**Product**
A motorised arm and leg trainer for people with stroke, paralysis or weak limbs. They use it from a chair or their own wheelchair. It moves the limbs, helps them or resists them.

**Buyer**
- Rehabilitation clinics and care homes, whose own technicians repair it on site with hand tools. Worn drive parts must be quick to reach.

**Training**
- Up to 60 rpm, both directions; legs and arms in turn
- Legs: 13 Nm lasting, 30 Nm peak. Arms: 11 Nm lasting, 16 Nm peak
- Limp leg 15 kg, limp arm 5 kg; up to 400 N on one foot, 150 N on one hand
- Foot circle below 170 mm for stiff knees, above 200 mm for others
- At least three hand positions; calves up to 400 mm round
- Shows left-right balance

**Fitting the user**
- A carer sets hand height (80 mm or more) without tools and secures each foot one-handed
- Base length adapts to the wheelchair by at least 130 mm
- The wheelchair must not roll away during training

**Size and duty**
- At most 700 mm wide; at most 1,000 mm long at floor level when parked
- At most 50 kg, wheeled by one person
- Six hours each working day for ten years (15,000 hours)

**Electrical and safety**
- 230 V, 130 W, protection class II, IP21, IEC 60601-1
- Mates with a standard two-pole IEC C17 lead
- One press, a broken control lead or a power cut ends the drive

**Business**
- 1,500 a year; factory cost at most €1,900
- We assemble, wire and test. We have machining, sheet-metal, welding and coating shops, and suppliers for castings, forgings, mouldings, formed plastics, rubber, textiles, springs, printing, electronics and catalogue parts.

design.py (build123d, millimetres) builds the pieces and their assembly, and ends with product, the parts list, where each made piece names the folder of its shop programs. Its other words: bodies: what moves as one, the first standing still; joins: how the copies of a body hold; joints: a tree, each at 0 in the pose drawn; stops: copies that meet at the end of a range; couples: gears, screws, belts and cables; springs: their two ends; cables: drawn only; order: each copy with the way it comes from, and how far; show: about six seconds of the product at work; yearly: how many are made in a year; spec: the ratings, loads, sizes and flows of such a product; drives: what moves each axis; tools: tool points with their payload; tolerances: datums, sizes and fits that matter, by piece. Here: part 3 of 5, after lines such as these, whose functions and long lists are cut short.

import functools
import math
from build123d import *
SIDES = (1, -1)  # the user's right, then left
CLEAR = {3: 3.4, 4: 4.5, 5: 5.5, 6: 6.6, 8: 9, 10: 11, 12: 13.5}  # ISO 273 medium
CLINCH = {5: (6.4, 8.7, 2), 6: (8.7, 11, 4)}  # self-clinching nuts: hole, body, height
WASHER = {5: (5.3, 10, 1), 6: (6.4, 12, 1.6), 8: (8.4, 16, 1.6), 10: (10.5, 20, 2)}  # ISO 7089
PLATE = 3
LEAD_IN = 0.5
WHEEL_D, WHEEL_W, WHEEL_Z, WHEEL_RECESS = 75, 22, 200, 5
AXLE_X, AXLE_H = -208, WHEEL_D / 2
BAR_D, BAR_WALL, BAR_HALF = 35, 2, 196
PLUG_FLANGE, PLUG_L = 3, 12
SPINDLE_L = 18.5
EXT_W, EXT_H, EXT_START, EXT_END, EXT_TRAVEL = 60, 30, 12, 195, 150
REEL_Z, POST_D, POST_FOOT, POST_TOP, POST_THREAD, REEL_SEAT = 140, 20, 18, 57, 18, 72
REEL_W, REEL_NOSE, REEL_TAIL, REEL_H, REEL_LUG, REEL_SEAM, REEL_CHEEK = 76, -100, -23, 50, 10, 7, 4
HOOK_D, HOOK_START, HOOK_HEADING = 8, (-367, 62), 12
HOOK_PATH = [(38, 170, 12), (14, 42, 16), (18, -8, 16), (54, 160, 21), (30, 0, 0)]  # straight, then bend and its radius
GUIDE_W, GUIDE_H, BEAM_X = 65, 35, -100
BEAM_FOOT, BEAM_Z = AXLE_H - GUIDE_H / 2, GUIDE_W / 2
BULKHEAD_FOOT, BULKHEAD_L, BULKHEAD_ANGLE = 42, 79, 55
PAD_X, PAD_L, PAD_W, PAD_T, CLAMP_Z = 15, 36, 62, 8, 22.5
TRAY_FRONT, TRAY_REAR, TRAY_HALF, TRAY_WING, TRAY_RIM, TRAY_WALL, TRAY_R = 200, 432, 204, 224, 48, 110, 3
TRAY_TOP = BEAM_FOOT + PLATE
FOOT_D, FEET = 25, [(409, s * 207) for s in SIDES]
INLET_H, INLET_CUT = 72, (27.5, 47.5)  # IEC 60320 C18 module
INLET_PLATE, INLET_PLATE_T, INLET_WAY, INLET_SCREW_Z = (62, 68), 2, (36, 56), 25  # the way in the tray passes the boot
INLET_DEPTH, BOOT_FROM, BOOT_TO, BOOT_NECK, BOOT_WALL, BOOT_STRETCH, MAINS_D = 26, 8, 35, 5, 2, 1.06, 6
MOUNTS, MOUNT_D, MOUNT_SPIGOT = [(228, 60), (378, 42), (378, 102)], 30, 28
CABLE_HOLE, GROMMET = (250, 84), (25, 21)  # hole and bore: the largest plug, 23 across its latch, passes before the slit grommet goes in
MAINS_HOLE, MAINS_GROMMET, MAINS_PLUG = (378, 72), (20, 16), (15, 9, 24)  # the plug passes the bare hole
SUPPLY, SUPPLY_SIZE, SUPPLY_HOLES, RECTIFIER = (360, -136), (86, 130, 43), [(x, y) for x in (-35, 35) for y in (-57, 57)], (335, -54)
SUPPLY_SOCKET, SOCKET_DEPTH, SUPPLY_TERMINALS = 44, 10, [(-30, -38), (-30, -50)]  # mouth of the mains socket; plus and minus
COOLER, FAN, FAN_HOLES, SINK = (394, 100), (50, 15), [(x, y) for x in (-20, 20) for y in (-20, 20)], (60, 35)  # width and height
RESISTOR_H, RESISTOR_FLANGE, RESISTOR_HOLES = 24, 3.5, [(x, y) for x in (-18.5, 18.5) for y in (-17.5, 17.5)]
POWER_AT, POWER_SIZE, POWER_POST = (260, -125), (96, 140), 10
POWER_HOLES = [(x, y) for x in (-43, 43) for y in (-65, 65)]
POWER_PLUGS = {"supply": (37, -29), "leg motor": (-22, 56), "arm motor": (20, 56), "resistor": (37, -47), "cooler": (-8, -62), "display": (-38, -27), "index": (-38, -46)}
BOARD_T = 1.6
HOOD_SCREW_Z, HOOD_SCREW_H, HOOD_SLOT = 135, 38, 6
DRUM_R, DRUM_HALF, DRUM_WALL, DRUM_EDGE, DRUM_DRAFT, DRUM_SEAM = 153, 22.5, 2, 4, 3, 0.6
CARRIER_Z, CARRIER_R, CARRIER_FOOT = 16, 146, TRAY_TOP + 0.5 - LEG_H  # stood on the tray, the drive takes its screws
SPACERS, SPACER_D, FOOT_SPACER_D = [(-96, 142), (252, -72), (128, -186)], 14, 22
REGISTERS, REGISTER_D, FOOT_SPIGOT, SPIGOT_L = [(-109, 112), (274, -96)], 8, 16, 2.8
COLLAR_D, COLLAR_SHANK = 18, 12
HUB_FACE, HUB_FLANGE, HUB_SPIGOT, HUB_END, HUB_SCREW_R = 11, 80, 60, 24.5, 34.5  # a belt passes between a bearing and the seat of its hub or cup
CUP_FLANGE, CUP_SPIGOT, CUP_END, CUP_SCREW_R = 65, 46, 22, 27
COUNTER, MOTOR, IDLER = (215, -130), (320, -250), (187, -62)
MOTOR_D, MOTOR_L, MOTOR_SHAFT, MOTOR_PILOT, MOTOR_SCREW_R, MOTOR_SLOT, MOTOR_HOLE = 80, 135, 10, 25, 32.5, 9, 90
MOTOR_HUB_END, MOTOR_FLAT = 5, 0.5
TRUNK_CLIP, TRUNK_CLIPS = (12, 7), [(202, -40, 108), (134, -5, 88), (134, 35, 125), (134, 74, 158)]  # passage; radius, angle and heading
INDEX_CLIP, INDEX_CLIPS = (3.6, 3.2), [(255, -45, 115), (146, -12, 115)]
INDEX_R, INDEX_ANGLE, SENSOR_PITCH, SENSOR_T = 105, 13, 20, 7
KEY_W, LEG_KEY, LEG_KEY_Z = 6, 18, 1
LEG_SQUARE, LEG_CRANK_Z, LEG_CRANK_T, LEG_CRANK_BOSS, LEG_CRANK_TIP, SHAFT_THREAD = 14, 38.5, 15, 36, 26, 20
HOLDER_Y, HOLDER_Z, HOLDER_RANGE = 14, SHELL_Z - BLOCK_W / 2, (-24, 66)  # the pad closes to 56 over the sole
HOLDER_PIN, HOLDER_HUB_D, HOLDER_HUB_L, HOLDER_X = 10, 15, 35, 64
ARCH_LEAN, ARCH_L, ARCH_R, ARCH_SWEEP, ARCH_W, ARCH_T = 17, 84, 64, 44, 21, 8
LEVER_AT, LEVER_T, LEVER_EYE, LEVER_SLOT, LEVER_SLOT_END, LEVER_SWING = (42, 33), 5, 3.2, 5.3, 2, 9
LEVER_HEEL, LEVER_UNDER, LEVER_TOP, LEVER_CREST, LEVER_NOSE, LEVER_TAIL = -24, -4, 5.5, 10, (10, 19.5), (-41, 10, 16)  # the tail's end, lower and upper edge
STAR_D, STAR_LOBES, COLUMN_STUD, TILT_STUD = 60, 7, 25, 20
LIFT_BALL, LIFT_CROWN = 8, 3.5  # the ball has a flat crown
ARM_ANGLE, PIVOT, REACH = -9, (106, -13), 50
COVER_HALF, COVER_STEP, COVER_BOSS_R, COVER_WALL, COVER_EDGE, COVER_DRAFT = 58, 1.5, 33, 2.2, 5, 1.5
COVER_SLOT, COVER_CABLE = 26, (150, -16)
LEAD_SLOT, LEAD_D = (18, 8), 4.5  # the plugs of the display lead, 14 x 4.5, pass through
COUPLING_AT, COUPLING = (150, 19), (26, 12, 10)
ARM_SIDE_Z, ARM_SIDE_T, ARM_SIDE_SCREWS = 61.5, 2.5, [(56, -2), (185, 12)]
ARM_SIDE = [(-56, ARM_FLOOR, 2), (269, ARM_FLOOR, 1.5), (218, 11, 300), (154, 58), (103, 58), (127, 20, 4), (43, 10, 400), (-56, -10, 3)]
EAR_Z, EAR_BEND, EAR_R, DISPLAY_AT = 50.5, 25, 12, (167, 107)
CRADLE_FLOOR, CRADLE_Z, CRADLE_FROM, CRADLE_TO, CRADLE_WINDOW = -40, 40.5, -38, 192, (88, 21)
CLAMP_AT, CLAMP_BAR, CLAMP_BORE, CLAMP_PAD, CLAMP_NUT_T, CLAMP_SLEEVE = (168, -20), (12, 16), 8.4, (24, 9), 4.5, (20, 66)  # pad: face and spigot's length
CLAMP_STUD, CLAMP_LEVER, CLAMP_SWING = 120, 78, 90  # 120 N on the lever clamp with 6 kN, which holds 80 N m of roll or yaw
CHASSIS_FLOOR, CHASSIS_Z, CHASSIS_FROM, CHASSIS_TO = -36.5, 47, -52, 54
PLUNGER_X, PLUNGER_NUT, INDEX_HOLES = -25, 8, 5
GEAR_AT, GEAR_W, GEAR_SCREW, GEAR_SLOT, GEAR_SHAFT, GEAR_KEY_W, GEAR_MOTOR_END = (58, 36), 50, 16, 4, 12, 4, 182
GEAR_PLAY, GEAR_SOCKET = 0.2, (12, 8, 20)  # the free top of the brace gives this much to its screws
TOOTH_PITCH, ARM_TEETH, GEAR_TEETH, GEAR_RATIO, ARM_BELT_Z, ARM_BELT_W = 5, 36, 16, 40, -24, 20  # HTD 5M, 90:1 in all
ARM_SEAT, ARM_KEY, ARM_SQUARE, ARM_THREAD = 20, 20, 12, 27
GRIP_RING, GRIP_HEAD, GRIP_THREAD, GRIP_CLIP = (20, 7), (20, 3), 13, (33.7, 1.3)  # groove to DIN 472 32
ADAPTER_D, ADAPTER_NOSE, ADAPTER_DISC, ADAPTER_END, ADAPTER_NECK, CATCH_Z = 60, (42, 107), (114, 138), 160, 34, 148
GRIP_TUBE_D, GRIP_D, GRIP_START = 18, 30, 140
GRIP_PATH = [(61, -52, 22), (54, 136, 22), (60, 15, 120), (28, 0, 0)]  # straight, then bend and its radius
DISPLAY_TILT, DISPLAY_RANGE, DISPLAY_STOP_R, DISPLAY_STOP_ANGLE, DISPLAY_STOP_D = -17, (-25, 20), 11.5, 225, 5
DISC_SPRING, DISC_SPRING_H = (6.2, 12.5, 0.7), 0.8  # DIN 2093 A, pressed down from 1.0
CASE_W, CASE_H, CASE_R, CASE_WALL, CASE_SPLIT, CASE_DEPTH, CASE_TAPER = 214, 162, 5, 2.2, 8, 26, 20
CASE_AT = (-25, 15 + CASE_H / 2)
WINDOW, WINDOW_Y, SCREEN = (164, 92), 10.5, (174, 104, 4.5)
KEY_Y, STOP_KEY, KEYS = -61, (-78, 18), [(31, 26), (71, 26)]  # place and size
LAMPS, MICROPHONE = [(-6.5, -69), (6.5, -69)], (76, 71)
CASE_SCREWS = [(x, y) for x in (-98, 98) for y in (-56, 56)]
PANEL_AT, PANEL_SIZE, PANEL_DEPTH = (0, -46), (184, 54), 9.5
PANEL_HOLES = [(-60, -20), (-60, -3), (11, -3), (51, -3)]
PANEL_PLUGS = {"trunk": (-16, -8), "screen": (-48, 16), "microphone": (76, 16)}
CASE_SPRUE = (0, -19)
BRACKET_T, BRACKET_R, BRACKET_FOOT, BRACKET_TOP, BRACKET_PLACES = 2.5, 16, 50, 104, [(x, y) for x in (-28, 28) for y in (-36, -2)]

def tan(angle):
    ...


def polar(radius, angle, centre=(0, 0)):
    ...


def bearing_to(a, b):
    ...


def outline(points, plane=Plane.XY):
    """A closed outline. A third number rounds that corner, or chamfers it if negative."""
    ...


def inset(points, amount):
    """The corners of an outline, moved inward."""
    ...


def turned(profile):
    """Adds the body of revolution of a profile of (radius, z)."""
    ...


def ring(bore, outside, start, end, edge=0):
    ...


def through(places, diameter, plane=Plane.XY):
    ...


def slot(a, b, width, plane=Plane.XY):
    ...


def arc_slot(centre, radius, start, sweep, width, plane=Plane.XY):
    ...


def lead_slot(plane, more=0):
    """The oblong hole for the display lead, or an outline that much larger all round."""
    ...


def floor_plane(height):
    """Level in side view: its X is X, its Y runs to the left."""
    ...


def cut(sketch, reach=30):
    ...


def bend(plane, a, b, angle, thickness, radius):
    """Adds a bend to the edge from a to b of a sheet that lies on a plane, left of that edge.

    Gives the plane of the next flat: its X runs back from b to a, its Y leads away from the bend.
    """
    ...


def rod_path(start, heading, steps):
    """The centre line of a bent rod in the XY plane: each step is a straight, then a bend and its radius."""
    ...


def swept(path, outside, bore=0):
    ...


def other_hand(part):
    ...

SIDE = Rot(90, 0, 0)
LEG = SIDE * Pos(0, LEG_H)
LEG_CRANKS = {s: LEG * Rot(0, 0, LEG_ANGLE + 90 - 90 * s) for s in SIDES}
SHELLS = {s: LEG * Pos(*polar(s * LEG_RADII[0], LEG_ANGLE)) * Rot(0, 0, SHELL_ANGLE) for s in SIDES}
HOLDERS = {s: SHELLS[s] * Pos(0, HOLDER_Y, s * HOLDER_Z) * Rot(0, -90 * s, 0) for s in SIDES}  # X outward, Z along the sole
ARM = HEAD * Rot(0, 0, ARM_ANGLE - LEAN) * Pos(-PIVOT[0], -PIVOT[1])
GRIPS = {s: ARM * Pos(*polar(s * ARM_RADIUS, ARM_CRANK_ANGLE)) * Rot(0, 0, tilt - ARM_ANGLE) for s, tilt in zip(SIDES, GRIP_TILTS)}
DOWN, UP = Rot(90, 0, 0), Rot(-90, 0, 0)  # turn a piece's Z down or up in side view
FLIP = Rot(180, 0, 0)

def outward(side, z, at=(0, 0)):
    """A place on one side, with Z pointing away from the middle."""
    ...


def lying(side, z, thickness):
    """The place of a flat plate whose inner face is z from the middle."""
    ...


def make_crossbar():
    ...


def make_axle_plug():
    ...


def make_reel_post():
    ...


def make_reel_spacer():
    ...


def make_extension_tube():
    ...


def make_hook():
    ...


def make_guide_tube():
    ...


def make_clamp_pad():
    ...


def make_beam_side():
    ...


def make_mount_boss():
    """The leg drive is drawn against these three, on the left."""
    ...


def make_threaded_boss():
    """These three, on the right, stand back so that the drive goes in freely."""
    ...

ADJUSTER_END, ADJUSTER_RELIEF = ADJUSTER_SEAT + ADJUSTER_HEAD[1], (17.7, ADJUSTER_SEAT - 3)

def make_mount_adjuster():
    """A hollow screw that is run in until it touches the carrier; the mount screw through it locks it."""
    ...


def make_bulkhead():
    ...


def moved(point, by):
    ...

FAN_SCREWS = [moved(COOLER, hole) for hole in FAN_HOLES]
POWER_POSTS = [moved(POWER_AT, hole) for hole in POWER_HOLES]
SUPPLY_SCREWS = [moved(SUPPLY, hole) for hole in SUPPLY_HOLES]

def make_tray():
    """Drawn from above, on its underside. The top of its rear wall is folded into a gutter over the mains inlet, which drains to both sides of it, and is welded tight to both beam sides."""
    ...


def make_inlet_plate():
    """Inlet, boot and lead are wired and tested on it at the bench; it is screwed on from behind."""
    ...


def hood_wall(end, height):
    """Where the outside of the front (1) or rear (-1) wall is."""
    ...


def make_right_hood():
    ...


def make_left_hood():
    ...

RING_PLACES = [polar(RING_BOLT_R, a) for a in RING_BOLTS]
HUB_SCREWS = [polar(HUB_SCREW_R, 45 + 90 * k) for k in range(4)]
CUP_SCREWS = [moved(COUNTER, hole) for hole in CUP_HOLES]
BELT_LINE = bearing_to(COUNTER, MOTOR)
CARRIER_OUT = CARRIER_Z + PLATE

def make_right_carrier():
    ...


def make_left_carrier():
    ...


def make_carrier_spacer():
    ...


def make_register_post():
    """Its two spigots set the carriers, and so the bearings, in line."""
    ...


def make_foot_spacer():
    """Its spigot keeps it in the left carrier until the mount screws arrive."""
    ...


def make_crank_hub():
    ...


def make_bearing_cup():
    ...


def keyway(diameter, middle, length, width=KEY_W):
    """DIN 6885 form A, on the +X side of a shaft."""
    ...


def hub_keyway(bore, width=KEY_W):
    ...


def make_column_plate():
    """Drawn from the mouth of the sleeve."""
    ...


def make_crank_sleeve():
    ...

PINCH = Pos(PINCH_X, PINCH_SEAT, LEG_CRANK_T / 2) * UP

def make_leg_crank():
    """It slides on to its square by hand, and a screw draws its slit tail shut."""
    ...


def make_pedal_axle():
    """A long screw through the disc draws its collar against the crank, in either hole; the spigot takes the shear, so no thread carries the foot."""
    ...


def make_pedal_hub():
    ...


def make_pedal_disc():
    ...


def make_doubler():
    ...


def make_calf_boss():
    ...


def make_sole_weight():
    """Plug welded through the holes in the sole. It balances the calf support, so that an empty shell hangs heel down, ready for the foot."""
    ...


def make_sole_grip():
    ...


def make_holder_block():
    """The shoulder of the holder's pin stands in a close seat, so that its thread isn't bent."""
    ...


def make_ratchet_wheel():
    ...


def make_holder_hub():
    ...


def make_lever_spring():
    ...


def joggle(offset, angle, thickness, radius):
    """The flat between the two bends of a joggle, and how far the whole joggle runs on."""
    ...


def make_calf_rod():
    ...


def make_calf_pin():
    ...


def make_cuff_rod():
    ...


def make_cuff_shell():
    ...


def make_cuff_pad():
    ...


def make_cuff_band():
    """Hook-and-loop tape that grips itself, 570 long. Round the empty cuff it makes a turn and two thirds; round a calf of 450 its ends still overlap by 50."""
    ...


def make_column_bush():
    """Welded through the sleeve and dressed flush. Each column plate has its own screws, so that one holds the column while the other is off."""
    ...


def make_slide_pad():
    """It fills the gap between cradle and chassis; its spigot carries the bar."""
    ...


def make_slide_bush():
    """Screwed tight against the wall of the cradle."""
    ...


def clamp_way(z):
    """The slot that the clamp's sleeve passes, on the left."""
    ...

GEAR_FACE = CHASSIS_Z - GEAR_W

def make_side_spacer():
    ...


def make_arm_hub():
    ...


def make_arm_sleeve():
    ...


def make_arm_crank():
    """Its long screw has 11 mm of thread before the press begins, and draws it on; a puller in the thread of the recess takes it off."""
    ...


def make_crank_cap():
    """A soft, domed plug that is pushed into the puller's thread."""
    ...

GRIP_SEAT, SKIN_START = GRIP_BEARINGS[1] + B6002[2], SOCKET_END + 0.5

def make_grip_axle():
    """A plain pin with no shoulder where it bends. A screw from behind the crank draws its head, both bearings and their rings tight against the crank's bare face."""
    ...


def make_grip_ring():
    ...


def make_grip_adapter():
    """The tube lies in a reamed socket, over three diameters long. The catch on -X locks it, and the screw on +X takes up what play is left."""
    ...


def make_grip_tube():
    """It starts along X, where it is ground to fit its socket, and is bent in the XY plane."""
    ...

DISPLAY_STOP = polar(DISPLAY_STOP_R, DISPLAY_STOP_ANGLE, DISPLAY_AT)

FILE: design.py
@functools.cache
def make_right_arm_side():
    """The side plate with its ear, which steps inward over the cover."""
    plate, t = Plane.XY.offset(ARM_SIDE_Z), ARM_SIDE_T
    (rear, fold), (front, _) = ARM_SIDE[3:5]
    flat, run = joggle(ARM_SIDE_Z - EAR_Z, EAR_BEND, t, t)
    shift, neck = (22, 4), fold + run
    with BuildPart() as part:
        extrude(outline(ARM_SIDE, plate), t)
        through([(0, 0)], COVER_SLOT)
        through(ARM_SIDE_SCREWS, CLEAR[5])
        slope = bend(plate, (rear, fold), (front, fold), -EAR_BEND, t, t)
        edge = (rear - front + shift[1], flat), (shift[0], flat)
        extrude(outline([(0, 0), (rear - front, 0), *edge], slope), t)
        bend(slope, *edge, EAR_BEND, t, t)
        with BuildSketch(Plane.XY.offset(EAR_Z)):
            add(outline([(front + shift[0], neck), (rear + shift[1], neck), polar(EAR_R, -50, DISPLAY_AT), polar(EAR_R, 122, DISPLAY_AT)]))
            with Locations(DISPLAY_AT):
                Circle(EAR_R + 0.2)
        extrude(amount=t)
        through([DISPLAY_AT], CLEAR[6])
        through([DISPLAY_STOP], DISPLAY_STOP_D + 0.2)
    return part.part


def make_left_arm_side():
    with BuildPart() as part:
        add(other_hand(make_right_arm_side()))
        cut(clamp_way(ARM_SIDE_Z), 6)
    return part.part


# ---------------------------------------------------------------- display

BRACKET_Z = EAR_Z - WASHER[6][2] - BRACKET_T
BRACKET_X = CASE_AT[0] + CASE_DEPTH


def make_display_bracket():
    t, start = BRACKET_T, BRACKET_FOOT
    flat, fold = BRACKET_Z - t, BRACKET_X + 2 * t
    back = Plane((BRACKET_X, 0, 0), (0, 1, 0), (1, 0, 0))
    with BuildPart() as part:
        extrude(outline([(start, -flat), (BRACKET_TOP, -flat), (BRACKET_TOP, flat), (start, flat)], back), t)
        through([(CASE_AT[1] + y, x) for x, y in BRACKET_PLACES], CLEAR[4], back)
        through([(CASE_AT[1] + CASE_SPRUE[1], CASE_SPRUE[0])], 6, back)
        for s in SIDES:
            cheek = Plane.XY.offset(BRACKET_Z if s > 0 else -BRACKET_Z - t)
            with BuildSketch(cheek):
                add(outline([(fold, BRACKET_TOP), (fold, start), (fold, 32, 6), (-6, 14), (0, 0), (BRACKET_R, 0), (BRACKET_R + 2, BRACKET_TOP, 8)]))
                Circle(BRACKET_R - 2)
                with Locations(polar(4, DISPLAY_STOP_ANGLE + 10)):
                    Circle(BRACKET_R - 3)
            extrude(amount=t)
            bend(cheek, (fold, BRACKET_TOP), (fold, start), -90 * s, t, t)
        through([(0, 0)], CLEAR[6])
        cut(arc_slot((0, 0), DISPLAY_STOP_R, DISPLAY_STOP_ANGLE + ARM_ANGLE - DISPLAY_TILT - DISPLAY_RANGE[1], DISPLAY_RANGE[1] - DISPLAY_RANGE[0], DISPLAY_STOP_D + 0.2), 60)
    return part.part


def case_section(z, less, radius):
    with BuildSketch(Plane.XY.offset(z)) as sketch:
        RectangleRounded(CASE_W - 2 * less, CASE_H - 2 * less, radius)
    return sketch.sketch


def pillars(places, diameter, start, end, mode=Mode.ADD):
    """Cones with one degree of draft, of that diameter at their start."""
    for place in places:
        with BuildSketch(Plane.XY.offset(start)) as foot:
            with Locations(place):
                Circle(diameter / 2)
        extrude(foot.sketch, abs(end - start), dir=(0, 0, end - start), mode=mode) if abs(end - start) <= 3 else loft(
            [foot.sketch, Face(Wire.make_circle(diameter / 2 - abs(end - start) * tan(1), Plane((*place, end))))], mode=mode)


KEY_PLACES = [((x, KEY_Y), size) for x, size in (STOP_KEY, *KEYS)]
PANEL_POSTS = [moved(PANEL_AT, hole) for hole in PANEL_HOLES]


def make_display_front():
    with BuildPart() as part:
        loft([case_section(-CASE_SPLIT, 0, CASE_R), case_section(0, 0.3, CASE_R - 0.3)], ruled=True)
        fillet(part.edges().group_by(Axis.Z)[-1], 2)
        loft([case_section(-CASE_SPLIT, CASE_WALL, CASE_R - CASE_WALL), case_section(-CASE_WALL, CASE_WALL + 0.2, CASE_R - CASE_WALL - 0.2)], ruled=True, mode=Mode.SUBTRACT)
        fillet(part.edges().filter_by_position(Axis.Z, -CASE_WALL - 0.01, -CASE_WALL + 0.01), 0.8)
        pillars(CASE_SCREWS, 6, -CASE_WALL, -CASE_SPLIT)
        pillars(PANEL_POSTS, 6, -CASE_WALL, -PANEL_DEPTH)
        pillars(CASE_SCREWS, 2.4, -CASE_SPLIT, -CASE_WALL + 0.6, Mode.SUBTRACT)
        pillars(PANEL_POSTS, 2.4, -PANEL_DEPTH, -CASE_WALL + 0.6, Mode.SUBTRACT)
        with BuildSketch():
            with Locations((0, WINDOW_Y)):
                RectangleRounded(*WINDOW, 2)
        extrude(amount=-CASE_WALL, mode=Mode.SUBTRACT)
        for place, size in KEY_PLACES:
            through([place], size + 0.6)
        through(LAMPS, 3.2)
        through([MICROPHONE], 2)
    return part.part


CASE_SEAT, CASE_CABLE = CASE_SPLIT + 3.6, moved(PANEL_AT, PANEL_PLUGS["trunk"])


def display_back_body():
    with BuildPart() as part:
        loft([case_section(-CASE_SPLIT, 0, CASE_R), case_section(-CASE_SPLIT - 1.5, 0.1, CASE_R), case_section(-CASE_DEPTH, CASE_TAPER, CASE_R)], ruled=True)
    return part.part


def display_back_room():
    with BuildPart() as part:
        loft([case_section(-CASE_SPLIT, CASE_WALL + 0.2, 3), case_section(CASE_WALL - CASE_DEPTH, CASE_TAPER + 0.8, 4)], ruled=True)
        fillet(part.edges().group_by(Axis.Z)[0], 2)
    return part.part


def make_display_back():
    floor = CASE_WALL - CASE_DEPTH
    with BuildPart() as part:
        add(display_back_body())
        add(display_back_room(), mode=Mode.SUBTRACT)
        for x, y in CASE_SCREWS:
            with Locations((x, y, -CASE_SPLIT)):
                Cone(5.3, 5, 14, align=(Align.CENTER, Align.CENTER, Align.MAX))
        add(display_back_body(), mode=Mode.INTERSECT)
        pillars(CASE_SCREWS, 6.8, -CASE_DEPTH, -CASE_SEAT, Mode.SUBTRACT)
        through(CASE_SCREWS, 3.2)
        pillars(BRACKET_PLACES, 9, floor, floor + 7)
        with Locations(*((*p, -CASE_DEPTH) for p in BRACKET_PLACES)):
            Hole(2.5, 7)
        cut(lead_slot(Plane((*CASE_CABLE, floor))), 4)
    return part.part


def key(size):
    """A cap on a thin web; its skirt is held between the case and the board, and its stem stands over the switch."""
    cap, skirt, web = size / 2, size / 2 + 1.6, -CASE_WALL
    with BuildPart() as part:
        turned([(0, 1.2), (cap, 1.2, 1), (cap, web), (skirt, web), (skirt, -PANEL_DEPTH), (skirt - 1, -PANEL_DEPTH), (skirt - 1.1, web - 0.7), (cap - 1.5, web - 0.7), (cap - 1.7, -1), (2.6, -1), (2.4, 4.7 - PANEL_DEPTH), (0, 4.7 - PANEL_DEPTH)])
    return part.part


def make_stop_key():
    return key(STOP_KEY[1])


def make_large_key():
    return key(KEYS[0][1])


def board(size, holes, pegs=()):
    with BuildPart() as part:
        with BuildSketch():
            RectangleRounded(*size, 2)
        extrude(amount=BOARD_T)
        through(holes, 3.2)
        if pegs:
            through(pegs, 3)
    return part.part


def make_display_board():
    return board(PANEL_SIZE, PANEL_HOLES)


def make_power_board():
    return board(POWER_SIZE, POWER_HOLES, [moved(POWER_PLUGS["supply"], (s * 6.2, -3.2)) for s in SIDES])  # the pegs of the Mega-Fit header


# ---------------------------------------------------------------- standard parts

def hex_socket(flats, top, depth):
    with BuildSketch(Plane.XY.offset(top)) as socket:
        RegularPolygon(flats / 2, 6, major_radius=False)
    extrude(socket.sketch, -depth, mode=Mode.SUBTRACT)


def hexagon(flats, start, end):
    with BuildSketch(Plane.XY.offset(start)) as sketch:
        RegularPolygon(flats / 2, 6, major_radius=False)
    extrude(sketch.sketch, end - start)


def shank(thread, length):
    return [(thread / 2, -length, -min(0.6, 0.12 * thread)), (0, -length)]


@functools.cache
def button_screw(thread, length):  # ISO 7380
    head, high, flats = {3: (5.7, 1.65, 2), 4: (7.6, 2.2, 2.5), 5: (9.5, 2.75, 3), 6: (10.5, 3.3, 4), 8: (14, 4.4, 5), 10: (17.5, 5.5, 6)}[thread]
    with BuildPart() as part:
        turned([(0, high), (head * 0.21, high), (head * 0.4, high * 0.58), (head / 2, high * 0.15), (head / 2, 0), (thread / 2, 0), *shank(thread, length)])
        hex_socket(flats, high, high * 0.6)
    return part.part


@functools.cache
def cap_screw(thread, length):  # ISO 4762
    head, flats = {3: (5.5, 2.5), 5: (8.5, 4), 6: (10, 5), 8: (13, 6), 12: (18, 10)}[thread]
    with BuildPart() as part:
        turned([(0, thread), (head / 2, thread, -thread / 12), (head / 2, 0), (thread / 2, 0), *shank(thread, length)])
        hex_socket(flats, thread, thread * 0.55)
    return part.part


@functools.cache
def flat_screw(thread, length):  # ISO 10642
    with BuildPart() as part:
        turned([(0, 0), (1.12 * thread, 0), (thread / 2, -0.62 * thread), *shank(thread, length)])
        hex_socket({4: 2.5, 6: 4, 8: 5}[thread], 0, 0.44 * thread)
    return part.part


@functools.cache
def set_screw(thread, length):  # ISO 4026
    with BuildPart() as part:
        turned([(0, 0), (thread / 2, 0), *shank(thread, length)])
        hex_socket(thread / 2, 0, 0.39 * length)
    return part.part


@functools.cache
def tapping_screw(length):
    with BuildPart() as part:
        turned([(0, 2.4), (2.75, 2.4, -1), (2.75, 0), (1.45, 0), (1.45, 2.3 - length), (0.3, -length), (0, -length)])
    return part.part


@functools.cache
def shoulder_screw(shoulder, length, thread, thread_length, head, high):  # ISO 7379; its origin is the end of the shoulder
    with BuildPart() as part:
        turned([(0, length + high), (head / 2, length + high, -0.7), (head / 2, length), (shoulder / 2 - 0.025, length), (shoulder / 2 - 0.025, 0), (thread / 2, 0), *shank(thread, thread_length)])
        hex_socket(shoulder / 2, length + high, high / 2)
    return part.part


@functools.cache
def washer(bore, outside, thickness):
    with BuildPart() as part:
        ring(bore, outside, 0, thickness)
    return part.part


@functools.cache
def dowel(diameter, length):  # ISO 2338
    with BuildPart() as part:
        ring(0, diameter, 0, length, diameter / 10)
    return part.part


@functools.cache
def nut(thread, flats, high, collar=0):
    with BuildPart() as part:
        hexagon(flats, 0, high)
        if collar:
            turned([(0, high), (0.47 * flats, high), (0.4 * flats, collar), (0, collar)])
        Hole(thread / 2)
    return part.part


@functools.cache
def clinch_nut(thread):
    hole, body, high = CLINCH[thread]
    with BuildPart() as part:
        turned([(thread / 2, -0.9), (hole / 2, -0.9), (hole / 2, 0), (body / 2, 0), (body / 2, high), (thread / 2, high)])
    return part.part


def make_disc_spring():
    """Its rim lies on Z = 0."""
    bore, outside, thickness = DISC_SPRING
    with BuildPart() as part:
        turned([(bore / 2, DISC_SPRING_H - thickness), (outside / 2 - 0.5, 0), (outside / 2, 0), (outside / 2, thickness), (bore / 2 + 0.5, DISC_SPRING_H), (bore / 2, DISC_SPRING_H)])
    return part.part


@functools.cache
def cable_clip(width, height):
    """A saddle on two adhesive feet; cables pass along X."""
    half = [(width / 2, height, 1), (width / 2, 0), (width / 2 + 5, 0), (width / 2 + 5, 1), (width / 2 + 1, 1), (width / 2 + 1, height + 1, 2)]
    with BuildPart() as part:
        extrude(outline(half + [(-y, *rest) for y, *rest in half[::-1]], Plane.YZ), 6, both=True)
    return part.part


def make_dome_nut():  # DIN 1587 M6
    with BuildPart() as part:
        hexagon(10, 0, 4.8)
        turned([(0, 4.8), (4.75, 4.8), (4.75, 12, 4.5), (0, 12)])
        Hole(3, 7.2)
    return part.part


def make_collar_nut():
    with BuildPart() as part:
        turned([(4, -7), (COLLAR_SHANK / 2, -7), (COLLAR_SHANK / 2, 0), (COLLAR_D / 2, 0), (COLLAR_D / 2, DRUM_HALF - CARRIER_Z - PLATE), (4, DRUM_HALF - CARRIER_Z - PLATE)])
    return part.part


@functools.cache
def bearing(size, inner):
    bore, outside, width, land = size
    with BuildPart() as part:
        ring(bore, land, 0, width, 0.3) if inner else ring(land + 0.2, outside, 0, width, 0.3)
    return part.part


@functools.cache
def flanged_bush(bore, outside, flange, length):
    with BuildPart() as part:
        turned([(bore / 2, -1, -LEAD_IN), (flange / 2, -1), (flange / 2, 0), (outside / 2, 0), (outside / 2, length - 1, -0.3), (bore / 2, length - 1)])
    return part.part


@functools.cache
def parallel_key(length, width=KEY_W):  # DIN 6885 A, lying along Z on its X = 0 face
    with BuildPart() as part:
        extrude(slot((0, (width - length) / 2), (0, (length - width) / 2), width, Plane.YZ), width)
    return part.part


def make_e_clip():  # DIN 6799 10
    with BuildPart() as part:
        ring(10, 20, 0, 1.2)
        cut(outline([(0, -4.1), (12, -4.6), (12, 4.6), (0, 4.1)]))
    return part.part


def make_grip_clip():  # DIN 472 32
    with BuildPart() as part:
        ring(28, GRIP_CLIP[0], 0, 1.2)
        cut(outline([(0, 0), (20, -5), (20, 5)]))
    return part.part


def make_lead_grommet():
    with BuildPart() as part:
        extrude(lead_slot(Plane.XY), COVER_WALL)
        extrude(lead_slot(Plane.XY, 0.8), -1.5)
        extrude(lead_slot(Plane.XY.offset(COVER_WALL), 1.5), 1.5)
        Hole(LEAD_D / 2)
    return part.part


@functools.cache
def grommet(hole, bore, panel):
    with BuildPart() as part:
        turned([(bore / 2, -1.5), (hole / 2 + 0.8, -1.5, -0.6), (hole / 2 + 0.8, 0), (hole / 2, 0), (hole / 2, panel), (hole / 2 + 2, panel), (hole / 2 + 2, panel + 1.5, 1), (bore / 2, panel + 1.5)])
    return part.part


def belt(wheels, middle, width, thickness):
    """A closed belt, anticlockwise round wheels of (centre, radius); a negative radius presses on its back."""
    def loop(out):
        radii = [(c, r + out if r > 0 else r - thickness + out) for c, r in wheels]
        leaves = [bearing_to(a, b) - math.degrees(math.acos((p - q) / math.dist(a, b))) for (a, p), (b, q) in zip(radii, radii[1:] + radii[:1])]
        with BuildSketch(Plane.XY.offset(middle - width / 2)) as face:
            with BuildLine():
                for k, (centre, radius) in enumerate(radii):
                    wrap = (leaves[k] - leaves[k - 1]) % 360 - (360 if radius < 0 else 0)
                    ThreePointArc(*(polar(radius, leaves[k - 1] + wrap * f, centre) for f in (0, 0.5, 1)))
                    following = radii[(k + 1) % len(radii)]
                    Line(polar(radius, leaves[k], centre), polar(following[1], leaves[k], following[0]))
            make_face()
        return face.sketch

    with BuildPart() as part:
        extrude(loop(thickness), width)
        extrude(loop(0), width, mode=Mode.SUBTRACT)
    return part.part


PULLEY_SCREW = ARM_BELT_W / 2 + 5.5


def tooth_radius(teeth):
    return teeth * TOOTH_PITCH / math.pi / 2 - 0.57


def toothed_pulley(teeth, bore, key_width, flanged):
    """HTD 5M, with a hub toward +Z that takes an M4 set screw on -Y."""
    radius, half = tooth_radius(teeth), ARM_BELT_W / 2 + 1
    with BuildPart() as part:
        ring(bore, 2 * radius, -half, half)
        with PolarLocations(radius - 0.6, teeth):
            Hole(1.5)
        ring(bore, bore + 10, half, half + 8)
        if flanged:
            for s in SIDES:
                ring(bore, 2 * radius + 5, s * half, s * (half + 1))
        hub_keyway(bore, key_width)
        with Locations(Plane.XZ.offset(bore / 2 + 5)), Locations((0, PULLEY_SCREW)):
            Hole(2, bore / 2 + 5)
    return part.part


# ---------------------------------------------------------------- bought units

def make_wheel_spindle():
    with BuildPart() as part:
        ring(8.2, 12, 0, SPINDLE_L)
    return part.part


def make_wheel_centre():
    with BuildPart() as part:
        turned([(6.1, 0), (26, 0), (26, WHEEL_W, 1), (10, WHEEL_W, 1), (10, WHEEL_W - WHEEL_RECESS), (6.1, WHEEL_W - WHEEL_RECESS)])
    return part.part


def make_wheel_tyre():
    with BuildPart() as part:
        turned([(26, 0), (WHEEL_D / 2, 0, 5), (WHEEL_D / 2, WHEEL_W, 5), (26, WHEEL_W)])
    return part.part


def make_foot():
    with BuildPart() as part:
        turned([(0, 8), (3, 8, -0.6), (3, 0), (FOOT_D / 2, 0), (FOOT_D / 2 - 1, -BEAM_FOOT, 2), (0, -BEAM_FOOT)])
    return part.part


SPOOL_AT, SPOOL_R, REEL_SLOT = (-66, 24), 17, (17, 25, 48)

def make_reel_housing():
    """Drawn from its post."""
    profile = [(REEL_NOSE, 0), (REEL_TAIL, 0), (REEL_TAIL, 18, 20), (REEL_TAIL - 22, REEL_H, 26), (REEL_NOSE, REEL_H, 24)]
    with BuildPart() as part:
        extrude(outline(profile), REEL_W / 2, both=True)
        fillet([e for e in part.edges() if abs(abs(e.center().Z) - REEL_W / 2) < 0.01 and e.center().Y > 1], 3)
        extrude(outline(inset(profile, 2.5)), REEL_W / 2 - 3, both=True, mode=Mode.SUBTRACT)
        extrude(outline([(REEL_TAIL - 1, -19), (15, -19, 14), (15, 19, 14), (REEL_TAIL - 1, 19)], floor_plane(0)), REEL_LUG)
        with Locations(UP):
            Hole(5.25, 20)
        with Locations((REEL_NOSE, (REEL_SLOT[0] + REEL_SLOT[1]) / 2, 0)):
            Box(10, REEL_SLOT[1] - REEL_SLOT[0], REEL_SLOT[2], mode=Mode.SUBTRACT)
        with Locations((REEL_TAIL, REEL_LUG + 3, 0)):
            Box(12, 6, 14, mode=Mode.SUBTRACT)
        for s in SIDES:
            with Locations(((REEL_NOSE + REEL_TAIL) / 2, REEL_SEAM, s * REEL_W / 2)):
                Box(REEL_TAIL - REEL_NOSE, 0.8, 1.2, mode=Mode.SUBTRACT)
            with BuildSketch(Plane.XY.offset(s * (REEL_W / 2 - REEL_CHEEK))) as seam:
                add(outline(inset(profile, -1)))
                add(outline(inset(profile, 0.6)), mode=Mode.SUBTRACT)
            cut(seam.sketch, 0.4)
        with BuildSketch(floor_plane(REEL_H - 1)):
            with Locations((-68, 0)):
                Ellipse(7, 17)
        extrude(amount=1.8)
    return part.part


def make_reel_spool():
    """Axle, two ratchet wheels, the case of the spiral spring and the wound webbing."""
    with BuildPart() as part:
        ring(0, 8, 3 - REEL_W / 2, REEL_W / 2 - 3)
        ring(0, 2 * SPOOL_R, -22, 22)
        ring(0, 36, 26, REEL_W / 2 - 4)
        for z in (-24.5, 22.5):
            extrude(outline([polar(r, 20 * k + a) for k in range(18) for r, a in ((17.5, 0), (20, 1))], Plane.XY.offset(z)), 2)
    return part.part


def make_reel_release():
    """The red lever and its pawl."""
    with BuildPart() as part:
        extrude(outline([(-34, REEL_LUG), (-12, REEL_LUG), (-12, REEL_LUG + 8, 2), (-19, REEL_LUG + 5), (-34, REEL_LUG + 5)]), 6, both=True)
        extrude(outline([(-34, REEL_LUG), (-34, REEL_LUG + 4), (-47, 17), (-48, 15)]), 25, both=True)
    return part.part


HOOK_PLACE = Pos(*HOOK_START) * Rot(0, 0, HOOK_HEADING)


def make_strap_loop():
    """The webbing's end, gathered and sewn round the eye of the hook; drawn from the reel's post."""
    def section(x, y, width, height):
        with BuildSketch(Plane.YZ.offset(x)) as sketch:
            with Locations((y, 0)):
                RectangleRounded(height, width, 0.45 * height)
        return sketch.sketch

    with BuildPart() as eye:
        swept(rod_path((0, 0), 0, HOOK_PATH[:3]), HOOK_D)
    with BuildPart() as part:
        loft([section(REEL_NOSE - 1, 20, 44, 4), section(-110, 17, 40, 14), section(-124, 14, 32, 24), section(-138, 13, 26, 22), section(-146, 12, 20, 12)])
        with Locations((REEL_NOSE - 1, 20, 0)):
            Box(SPOOL_AT[0] - REEL_NOSE + 1, 2, 44, align=(Align.MIN, Align.CENTER, Align.CENTER))
        with Locations(SPOOL_AT):
            Hole(SPOOL_R)
        add(eye.part.moved(Pos(-AXLE_X, -REEL_SEAT) * HOOK_PLACE), mode=Mode.SUBTRACT)
    return part.part


def make_inlet():
    with BuildPart() as part:
        Box(31, 52, 2, align=(Align.CENTER, Align.CENTER, Align.MIN))
        Box(INLET_CUT[0] - 0.2, INLET_CUT[1] - 0.2, INLET_DEPTH, align=(Align.CENTER, Align.CENTER, Align.MAX))
        fillet(part.edges().filter_by(Axis.Z), 1.2)
        with Locations((0, 0, -INLET_PLATE_T)):
            Box(INLET_CUT[0] + 1, 10, 3, align=(Align.CENTER, Align.CENTER, Align.MAX))
        extrude(outline([(-12, -21, 2), (12, -21, 2), (12, -4, -5), (-12, -4, -5)], Plane.XY.offset(2)), -17, mode=Mode.SUBTRACT)
        with Locations((0, 14, 2)):
            Box(19, 12, 6)
        with Locations((-7, -13, -15), (7, -13, -15)):
            Box(2, 4, 14, align=(Align.CENTER, Align.CENTER, Align.MIN))
    return part.part


def make_inlet_boot():
    """It is stretched over the inlet's body, shuts in its terminals and grips the sheath of the lead."""
    with BuildPart() as part:
        with BuildSketch(Plane.XY.offset(-BOOT_FROM)):
            RectangleRounded(*(size + 2 * BOOT_WALL for size in INLET_CUT), 1.2 + BOOT_WALL)
        extrude(amount=BOOT_FROM - BOOT_TO)
        ring(0, MAINS_D + 2 * BOOT_WALL, -BOOT_TO - BOOT_NECK, -BOOT_TO)
        with BuildSketch(Plane.XY.offset(-BOOT_FROM)):
            RectangleRounded(*(size / BOOT_STRETCH for size in INLET_CUT), 1.2)
        extrude(amount=BOOT_FROM - BOOT_TO + BOOT_WALL, mode=Mode.SUBTRACT)
        Hole(MAINS_D / 2)
    return part.part


MAINS_SOCKET = Pos(MAINS_HOLE[0] - SUPPLY[0], SUPPLY_SOCKET, MAINS_HOLE[1] - TRAY_TOP) * UP  # on the supply, its mouth toward the beam


def make_mains_plug():
    """Drawn from the mouth of its socket. One corner is its key, and a barb on each side its latch."""
    width, height, length = MAINS_PLUG
    with BuildPart() as part:
        extrude(outline([(-width / 2, -height / 2, -2), (width / 2, -height / 2, 1), (width / 2, height / 2, 1), (-width / 2, height / 2, 1)], Plane.XY.offset(-SOCKET_DEPTH)), length)
        extrude(outline([(-width / 2, -8), (width / 2, -8), (width / 2 + 0.6, -5), (-width / 2 - 0.6, -5)], Plane.XZ), 2, both=True)
    return part.part


def make_power_supply():
    """Its mains socket and its two output terminals lie on top."""
    width, height, length = MAINS_PLUG
    with BuildPart() as part:
        Box(*SUPPLY_SIZE, align=(Align.CENTER, Align.CENTER, Align.MIN))
        fillet(part.edges().filter_by(Axis.Z), 3)
        with Locations(MAINS_SOCKET):
            Box(width + 4, height + 4, SOCKET_DEPTH + 6, align=(Align.CENTER, Align.CENTER, Align.MAX))
            add(make_mains_plug(), mode=Mode.SUBTRACT)
        with Locations(*((*p, SUPPLY_SIZE[2]) for p in SUPPLY_TERMINALS)):
            Box(12, 10, 6, align=(Align.CENTER, Align.CENTER, Align.MIN))
            Cylinder(3.5, 8, align=(Align.CENTER, Align.CENTER, Align.MIN))
        with Locations(*SUPPLY_HOLES):
            Hole(2, 7)
    return part.part


def make_brake_fan():
    with BuildPart() as part:
        with BuildSketch():
            RectangleRounded(FAN[0], FAN[0], 4)
            Circle(FAN[0] / 2 - 1.5, mode=Mode.SUBTRACT)
            Circle(12)
            for angle in (0, 90):
                Rectangle(FAN[0], 3, rotation=angle)
        extrude(amount=FAN[1])
        through(FAN_HOLES, 4.3)
    return part.part


def make_brake_sink():
    """Its fins stand on the fan, and the resistor lies on its base."""
    width, height = SINK
    with BuildPart() as part:
        Box(width, width, height, align=(Align.CENTER, Align.CENTER, Align.MIN))
        with Locations(*((x, 0) for x in (-26.5, *range(-12, 13, 4), 26.5))):
            Box(2.8, width, height - 8, align=(Align.CENTER, Align.CENTER, Align.MIN), mode=Mode.SUBTRACT)
        with Locations(*FAN_HOLES, *((*p, height) for p in RESISTOR_HOLES)):
            Hole(2, 9)
    return part.part


def make_lead_coupling():
    with BuildPart() as part:
        Box(*COUPLING, align=(Align.CENTER, Align.CENTER, Align.MIN))
        with Locations((0, 0, COUPLING[2])):
            Box(10, 4, 2, align=(Align.CENTER, Align.CENTER, Align.MIN))
    return part.part


def make_rectifier():
    with BuildPart() as part:
        Box(28.5, 28.5, 8, align=(Align.CENTER, Align.CENTER, Align.MIN))
        with Locations((0, 0, 8)), GridLocations(18, 18, 2, 2):
            Box(6.3, 0.8, 12, align=(Align.CENTER, Align.CENTER, Align.MIN))
        Hole(2.7)
    return part.part


def make_brake_resistor():
    with BuildPart() as part:
        Box(47.5, 65, RESISTOR_FLANGE, align=(Align.CENTER, Align.CENTER, Align.MIN))
        Box(27, 65, RESISTOR_H, align=(Align.CENTER, Align.CENTER, Align.MIN))
        with Locations((0, 0, 12)):
            Box(4, 88, 1)
        through(RESISTOR_HOLES, 4.4)
    return part.part


def make_leg_motor():
    """Its flange is Z = 0, and the encoder sits on its far end."""
    with BuildPart() as part:
        turned([(5.2, 2), (MOTOR_PILOT / 2, 2), (MOTOR_PILOT / 2, 0), (MOTOR_D / 2, 0, -1), (MOTOR_D / 2, -MOTOR_L, 4), (24, -MOTOR_L), (24, -MOTOR_L - 20, 3), (0, -MOTOR_L - 20), (0, -20), (5.2, -20)])
        with PolarLocations(MOTOR_SCREW_R, 4, 45):
            Hole(2.5, 10)
    return part.part


def make_leg_motor_shaft():
    with BuildPart() as part:
        ring(0, MOTOR_SHAFT, -CARRIER_Z - PLATE - 19, MOTOR_HUB_END, LEAD_IN)
        with Locations((MOTOR_SHAFT / 2 - MOTOR_FLAT, 0, 0)):
            Box(2, MOTOR_SHAFT, 8, align=(Align.MIN, Align.CENTER, Align.CENTER), mode=Mode.SUBTRACT)
    return part.part


def make_index_sensor():
    with BuildPart() as part:
        Box(SENSOR_PITCH + 9, 14, SENSOR_T, align=(Align.CENTER, Align.CENTER, Align.MIN))
        through([(s * SENSOR_PITCH / 2, 0) for s in SIDES], 3.3)
    return part.part


def make_gearmotor_shaft():
    """Drawn from the middle of its pulley."""
    with BuildPart() as part:
        ring(0, GEAR_SHAFT, ARM_BELT_Z - GEAR_FACE - 14, ARM_BELT_Z - GEAR_FACE + 40, LEAD_IN)
        keyway(GEAR_SHAFT, 0, ARM_KEY, GEAR_KEY_W)
    return part.part


def make_arm_gearmotor():
    """Hypoid head, a motor of 49 x 99, and the encoder with the socket under it, drawn from the output axis."""
    along = Plane.YZ.shift_origin((0, 0, CHASSIS_Z - GEAR_W / 2))
    with BuildPart() as part:
        with BuildSketch(Plane.XY.offset(GEAR_FACE)):
            RectangleRounded(GEAR_W, GEAR_W, 5)
        extrude(amount=GEAR_W)
        for diameter, end in ((GEAR_W - 1, GEAR_MOTOR_END - GEAR_AT[0]), (32, GEAR_MOTOR_END - GEAR_AT[0] + 14)):
            with BuildSketch(along):
                Circle(diameter / 2)
            extrude(amount=end)
        with Locations((GEAR_MOTOR_END - GEAR_AT[0] + 7, -16, CHASSIS_Z - GEAR_W / 2)):
            Box(GEAR_SOCKET[0], 2 * GEAR_SOCKET[1], GEAR_SOCKET[2])
        with Locations((0, 0, GEAR_FACE)):
            Hole(GEAR_SHAFT / 2 + 0.2, 15)
        with Locations((0, 0, CHASSIS_Z), (0, 0, GEAR_FACE)), GridLocations(2 * GEAR_SCREW, 2 * GEAR_SCREW, 2, 2):
            Hole(2.5, 9)
    return part.part


@functools.cache
def star_knob(thread, stud, neck, dog=None):
    """Its origin is the tip of the stud."""
    tip, head = [(dog[0] / 2, 0, -0.5), (dog[0] / 2, dog[1]), (thread / 2, dog[1], -0.8)] if dog else [(thread / 2, 0, -1)], stud + neck
    with BuildPart() as part:
        turned([(0, 0), *tip, (thread / 2, stud), (11, stud), (12, head, 3), (STAR_D / 2, head + 3, 4), (STAR_D / 2, head + 14, 6), (14, head + 19, 40), (0, head + 19)])
        with PolarLocations(STAR_D / 2 + 3.5, STAR_LOBES):
            Hole(8.5)
    return part.part


def spring_socket():
    """Adds an end of the gas spring, drawn from its ball, with its mouth toward -Y. A lip in the mouth snaps over the ball and catches behind it."""
    bore = LIFT_BALL / 2 + 0.05
    lip = LIFT_BALL / 2 - 0.5
    revolve(outline([(0, LIFT_CROWN), (bore, LIFT_CROWN), (bore, -0.7), (lip, -2.1), (lip, -2.5), (lip + 0.5, -3), (6.5, -3), (6.5, 6.5), (0, 6.5)]), Axis.Y)


def make_gas_spring_rod():
    """Drawn from the lower ball."""
    with BuildPart() as part:
        spring_socket()
        turned([(0, 5), (4, 5), (4, 16), (2, 16), (2, 158), (4.9, 158), (4.9, 165), (0, 165)])
    return part.part


def make_gas_spring_tube():
    """Drawn from the upper ball."""
    with BuildPart() as part:
        spring_socket()
        turned([(0, -5), (4, -5), (4, -16), (6, -16), (6, -166), (2.05, -166), (2.05, -152), (5, -152), (5, -20), (0, -20)])
    return part.part


def make_calf_knob():
    with BuildPart() as part:
        turned([(0, -14), (3, -14, -0.6), (3, 0), (8, 0), (8, 3), (19, 3, -1), (19, 11, -1), (6, 11), (5, 10.3), (0, 10.3)])
        with PolarLocations(19.4, 36):
            Hole(0.9)
    return part.part


def make_reach_lever():
    """Its origin is the face that presses; its handle lifts to be set along X."""
    with BuildPart() as part:
        turned([(0, 32), (9, 32, 3), (10, 10), (8, 9), (8, 0), (4, 0), *shank(8, CLAMP_STUD)])
        extrude(outline([(0, 16), (CLAMP_LEVER, 38, 3), (CLAMP_LEVER, 46, 3), (0, 29)], Plane.XZ), 6, both=True)
    return part.part


def make_plunger_body():
    with BuildPart() as part:
        ring(5.2, 10, -PLATE, PLUNGER_NUT)
        hexagon(12, PLUNGER_NUT, 12)
        Hole(2.6)
    return part.part


def make_plunger_pin():
    with BuildPart() as part:
        turned([(0, -7.5), (2.5, -7.5, -0.6), (2.5, 12), (6.5, 12, 1), (6.5, 26, 2), (12, 27, 1.5), (12, 34, 2.5), (0, 34)])
    return part.part


def make_grip_catch():
    """Its origin is on the axis of the tube that it locks."""
    with BuildPart() as part:
        turned([(0, 6), (2.5, 6, -0.5), (2.5, 10), (4, 10), (4, ADAPTER_NECK / 2), (5.5, ADAPTER_NECK / 2), (5.5, ADAPTER_NECK / 2 + 8, 2), (0, ADAPTER_NECK / 2 + 8)])
    return part.part


def make_grip_skin():
    first, *rest = GRIP_PATH
    path = rod_path((SKIN_START, 0), 0, [(first[0] + GRIP_START - SKIN_START, *first[1:]), *rest])
    with BuildPart() as part:
        swept(path, GRIP_D, GRIP_TUBE_D)
    return part.part


def make_grip_end():
    with BuildPart() as part:
        turned([(0, -12), (7.25, -12, -1), (7.25, 0), (GRIP_D / 2, 0), (GRIP_D / 2, 3, 2), (6, 5, 20), (0, 5)])
    return part.part


def make_lever_tip():
    end, low, high = LEVER_TAIL
    with BuildPart() as part:
        extrude(outline([(end - 3, low - 2, 3), (end + 8.5, low - 2, 1), (end + 8.5, high + 3, 1), (end - 3, high + 3, 4)]), 6, both=True)
        extrude(outline([(end, low - 0.1), (end + 15, low - 0.1), (end + 15, high + 0.1), (end, high + 0.1)]), LEVER_T / 2 + 0.1, both=True, mode=Mode.SUBTRACT)
    return part.part


def make_screen():
    with BuildPart() as part:
        Box(*SCREEN, align=(Align.CENTER, Align.CENTER, Align.MAX))
        with BuildSketch():
            RectangleRounded(WINDOW[0] - 0.8, WINDOW[1] - 0.8, 2)
        extrude(amount=CASE_WALL - 0.4)
    return part.part


def make_insert():
    with BuildPart() as part:
        ring(4, 5, -6, 0)
    return part.part


# ---------------------------------------------------------------- assembly

AXLE = SIDE * Pos(AXLE_X, AXLE_H)
REELS = {s: SIDE * Pos(AXLE_X, REEL_SEAT, s * REEL_Z) for s in SIDES}
GUIDE_TOP = AXLE_H + GUIDE_H / 2
LEG_MOTOR = LEG * Pos(*MOTOR) * Rot(0, 0, BELT_LINE)
LEVERS = {s: SHELLS[s] * Pos(*LEVER_AT, s * HOLDER_Z) for s in SIDES}
ARCHES = {s: HOLDERS[s] * Rot(0, 0, ARCH_LEAN) * Pos(ARCH_L, HOLDER_HUB_D / 2 - ARCH_R, -s * HOLDER_X) for s in SIDES}
ADAPTERS = {s: GRIPS[s] * Rot(0, 90 - 90 * s, 0) for s in SIDES}  # both grips are alike: the right catch faces the user, the left one away
TUBES = {s: ADAPTERS[s] * Rot(0, -90, 0) for s in SIDES}
CATCHES = {s: ADAPTERS[s] * Pos(0, 0, CATCH_Z) * Rot(0, -90, 0) for s in SIDES}
PINCHES = {s: LEG_CRANKS[s] * outward(s, LEG_CRANK_Z) * PINCH for s in SIDES}
REACH_LEVER = ARM * outward(-1, CLAMP_SLEEVE[1], CLAMP_AT)
GRIP_LINE = rod_path((GRIP_START, 0), 0, GRIP_PATH)
GRIP_TIP = Location(Plane(GRIP_LINE @ 1, z_dir=GRIP_LINE % 1))
GEAR = ARM * Pos(*GEAR_AT)
GEAR_PULLEY = GEAR * Pos(0, 0, ARM_BELT_Z) * Rot(0, 180, 0)
PLUNGER = ARM * Pos(PLUNGER_X, CRADLE_FLOOR) * DOWN
PLATE_OUT = DRUM_HALF + PLATE
WHEEL_END = BAR_HALF + PLUG_FLANGE + SPINDLE_L
HOOD_SEATS = [(hood_wall(s, HOOD_SCREW_H - 4.5 - s), -90 * s) for s in SIDES]
HOOD_NUTS = [(TRAY_FRONT + PLATE, 90), (TRAY_REAR - PLATE, -90)]
INLET = SIDE * Pos(TRAY_REAR + INLET_PLATE_T, INLET_H) * Rot(0, 90, 0)
SUPPLY_PLUG = Pos(*SUPPLY, TRAY_TOP) * MAINS_SOCKET
RESISTOR_Z = TRAY_TOP + FAN[1] + SINK[1]
THERMISTOR = Pos(*COOLER, RESISTOR_Z + RESISTOR_H + 2) * Rot(90, 0, 0)
TRUNK_CLIPPED, INDEX_CLIPPED = ([LEG * Pos(*polar(radius, angle), s * CARRIER_Z) * Rot(0, 0, heading) * Rot(90 + 90 * s, 0, 0) for radius, angle, heading in clips] for s, clips in ((-1, TRUNK_CLIPS), (1, INDEX_CLIPS)))

if __name__ == "__main__":
    crossbar, axle_plug, reel_post, hook, beam_side, mount_boss = make_crossbar(), make_axle_plug(), make_reel_post(), make_hook(), make_beam_side(), make_mount_boss()
    spindle, wheel_centre, tyre, foot, collar_nut = make_wheel_spindle(), make_wheel_centre(), make_wheel_tyre(), make_foot(), make_collar_nut()
    reel_housing, reel_spool, reel_release, strap_loop = make_reel_housing(), make_reel_spool(), make_reel_release(), make_strap_loop()
    carrier_spacer, foot_spacer, crank_hub, bearing_cup = make_carrier_spacer(), make_foot_spacer(), make_crank_hub(), make_bearing_cup()
    column_plate, crank_sleeve, leg_crank = make_column_plate(), make_crank_sleeve(), make_leg_crank()
    pedal_axle, pedal_hub, pedal_disc, doubler, holder_block = make_pedal_axle(), make_pedal_hub(), make_pedal_disc(), make_doubler(), make_holder_block()
    ratchet_wheel, holder_hub, sole_weight, sole_grip, calf_boss = make_ratchet_wheel(), make_holder_hub(), make_sole_weight(), make_sole_grip(), make_calf_boss()
    threaded_boss, mount_adjuster, register_post = make_threaded_boss(), make_mount_adjuster(), make_register_post()
    grip_ring, grip_clip, lead_grommet, reel_spacer = make_grip_ring(), make_grip_clip(), make_lead_grommet(), make_reel_spacer()
    lever_spring, lever_tip, calf_rod, calf_pin, cuff_rod = make_lever_spring(), make_lever_tip(), make_calf_rod(), make_calf_pin(), make_cuff_rod()
    cuff_shell, cuff_pad, cuff_band, calf_knob = make_cuff_shell(), make_cuff_pad(), make_cuff_band(), make_calf_knob()
    slide_bush, arm_hub, arm_sleeve, arm_crank, crank_cap = make_slide_bush(), make_arm_hub(), make_arm_sleeve(), make_arm_crank(), make_crank_cap()
    grip_adapter, grip_tube, grip_skin, grip_end, grip_catch = make_grip_adapter(), make_grip_tube(), make_grip_skin(), make_grip_end(), make_grip_catch()
    column_bush, slide_pad, side_spacer, grip_axle = make_column_bush(), make_slide_pad(), make_side_spacer(), make_grip_axle()
    dome_nut, disc_spring, insert, large_key = make_dome_nut(), make_disc_spring(), make_insert(), make_large_key()
    assembly = Compound(children=[
        SIDE * Pos(0, AXLE_H) * make_guide_tube(),  # Guide tube-1
        *[SIDE * lying(s, BEAM_Z, PLATE) * beam_side for s in SIDES],  # Beam side
        Pos(0, 0, BEAM_FOOT) * make_tray(),  # Tray-1
        SIDE * Pos(BULKHEAD_FOOT, GUIDE_TOP, BEAM_Z) * Rot(0, 0, BULKHEAD_ANGLE) * UP * make_bulkhead(),  # Bulkhead-1
        SIDE * Pos(PAD_X, GUIDE_TOP) * UP * make_clamp_pad(),  # Clamp pad-1
        *[SIDE * outward(-1, 0, p) * mount_boss for p in MOUNTS],  # Mount boss
        *[SIDE * outward(1, 0, p) * threaded_boss for p in MOUNTS],  # Threaded boss
        *[SIDE * Pos(PAD_X, AXLE_H + EXT_H / 2 + 12, s * CLAMP_Z) * UP * cap_screw(8, 12) for s in SIDES],  # Base clamp screw
        SIDE * Pos(PAD_X, GUIDE_TOP + PAD_T) * UP * cap_screw(6, 14),  # Base stop screw-1
        *[Pos(*p, TRAY_TOP) * clinch_nut(6) for p in FEET],  # Foot nut
        Pos(*RECTIFIER, BEAM_FOOT) * FLIP * clinch_nut(5),  # Rectifier nut-1
        *[SIDE * Pos(x, HOOD_SCREW_H, s * HOOD_SCREW_Z) * Rot(0, turn, 0) * clinch_nut(5) for x, turn in HOOD_NUTS for s in SIDES],  # Hood nut
        *[Pos(*p, BEAM_FOOT) * foot for p in FEET],  # Rubber foot
        *[SIDE * outward(s, BEAM_Z, CABLE_HOLE) * grommet(*GROMMET, PLATE) for s in SIDES],  # Beam grommet
        *[SIDE * outward(s, CARRIER_Z, CABLE_HOLE) * grommet(*GROMMET, PLATE) for s in SIDES],  # Carrier grommet
        SIDE * outward(1, BEAM_Z, MAINS_HOLE) * grommet(*MAINS_GROMMET, PLATE),  # Mains grommet-1
        INLET * Pos(0, 0, -INLET_PLATE_T) * make_inlet_plate(),  # Inlet plate-1
        *[INLET * Pos(s * INLET_SCREW_Z, 0) * button_screw(4, 8) for s in SIDES],  # Inlet screw
        INLET * make_inlet(),  # Mains inlet-1
        INLET * make_inlet_boot(),  # Inlet boot-1
        SUPPLY_PLUG * make_mains_plug(),  # Mains plug-1
        Pos(*SUPPLY, TRAY_TOP) * make_power_supply(),  # Power supply-1
        *[Pos(*p, BEAM_FOOT) * FLIP * button_screw(4, 8) for p in SUPPLY_SCREWS],  # Supply screw
        Pos(*RECTIFIER, TRAY_TOP) * make_rectifier(),  # Rectifier-1
        Pos(*RECTIFIER, TRAY_TOP + 8) * button_screw(5, 14),  # Rectifier screw-1
        Pos(*COOLER, TRAY_TOP) * make_brake_fan(),  # Brake fan-1
        Pos(*COOLER, TRAY_TOP + FAN[1]) * make_brake_sink(),  # Brake heat sink-1
        *[Pos(*p, BEAM_FOOT) * FLIP * button_screw(4, 25) for p in FAN_SCREWS],  # Fan screw
        Pos(*COOLER, RESISTOR_Z) * make_brake_resistor(),  # Brake resistor-1
        THERMISTOR * dowel(4, 15),  # Brake thermistor-1
        *[Pos(*moved(COOLER, p), RESISTOR_Z + RESISTOR_FLANGE) * button_screw(4, 10) for p in RESISTOR_HOLES],  # Resistor screw
        *[Pos(*p, BEAM_FOOT) * washer(3, 4.2, POWER_POST) for p in POWER_POSTS],  # Board standoff
        Pos(*POWER_AT, BEAM_FOOT + POWER_POST) * make_power_board(),  # Power board-1
        *[Pos(*p, BEAM_FOOT + POWER_POST + BOARD_T) * button_screw(3, 8) for p in POWER_POSTS],  # Board screw
        SIDE * make_right_hood(),  # Right hood-1
        SIDE * make_left_hood(),  # Left hood-1
        *[SIDE * Pos(x, HOOD_SCREW_H, s * HOOD_SCREW_Z) * Rot(0, turn, 0) * button_screw(5, 8) for x, turn in HOOD_SEATS for s in SIDES],  # Hood screw

        AXLE * make_extension_tube(),  # Extension tube-1
        AXLE * crossbar,  # Crossbar-1
        *[AXLE * outward(s, BAR_HALF) * axle_plug for s in SIDES],  # Axle plug
        *[REELS[s] * Pos(0, POST_TOP - REEL_SEAT) * UP * reel_post for s in SIDES],  # Reel post
        *[REELS[s] * UP * reel_spacer for s in SIDES],  # Reel spacer
        *[AXLE * outward(s, BAR_HALF + PLUG_FLANGE) * spindle for s in SIDES],  # Wheel spindle
        *[AXLE * outward(s, WHEEL_Z) * wheel_centre for s in SIDES],  # Wheel centre
        *[AXLE * outward(s, WHEEL_Z) * tyre for s in SIDES],  # Wheel tyre
        *[AXLE * outward(s, WHEEL_END) * washer(*WASHER[8]) for s in SIDES],  # Wheel washer
        *[AXLE * outward(s, WHEEL_END + WASHER[8][2]) * button_screw(8, 35) for s in SIDES],  # Wheel screw
        *[REELS[s] * reel_housing for s in SIDES],  # Reel housing
        *[REELS[s] * Pos(*SPOOL_AT) * reel_spool for s in SIDES],  # Reel spool
        *[REELS[s] * reel_release for s in SIDES],  # Reel release
        *[REELS[s] * Pos(0, REEL_LUG) * UP * button_screw(10, 40) for s in SIDES],  # Reel screw
        *[REELS[s] * strap_loop for s in SIDES],  # Strap
        *[SIDE * Pos(0, 0, s * REEL_Z) * HOOK_PLACE * hook for s in SIDES],  # Hook

        LEG * lying(1, CARRIER_Z, PLATE) * make_right_carrier(),  # Right carrier-1
        LEG * lying(-1, CARRIER_Z, PLATE) * make_left_carrier(),  # Left carrier-1
        *[LEG * outward(s, CARRIER_OUT, p) * collar_nut for s in SIDES for p in RING_PLACES],  # Collar nut
        *[LEG * Pos(*p) * carrier_spacer for p in SPACERS],  # Carrier spacer
        *[LEG * Pos(*p) * register_post for p in REGISTERS],  # Register post
        *[LEG * outward(s, CARRIER_OUT, p) * flat_screw(4, 12) for s in SIDES for p in SPACERS],  # Carrier screw
        *[place * cable_clip(*TRUNK_CLIP) for place in TRUNK_CLIPPED],  # Trunk clip
        *[place * cable_clip(*INDEX_CLIP) for place in INDEX_CLIPPED],  # Index clip
        *[SIDE * Pos(*p) * foot_spacer for p in MOUNTS],  # Foot spacer
        *[SIDE * outward(-1, BEAM_Z + PLATE, p) * cap_screw(12, 35) for p in MOUNTS],  # Mount screw
        *[SIDE * outward(1, 0, p) * mount_adjuster for p in MOUNTS],  # Mount adjuster
        *[SIDE * outward(1, ADJUSTER_END, p) * cap_screw(12, 40) for p in MOUNTS],  # Adjuster screw
        *[LEG * outward(s, 0) * crank_hub for s in SIDES],  # Crank hub
        *[LEG * outward(s, HUB_END, p) * flat_screw(4, 10) for s in SIDES for p in HUB_SCREWS],  # Hub screw
        *[LEG * outward(s, 0, COUNTER) * bearing_cup for s in SIDES],  # Bearing cup
        *[LEG * outward(s, CUP_END, p) * flat_screw(4, 8) for s in SIDES for p in CUP_SCREWS],  # Cup screw
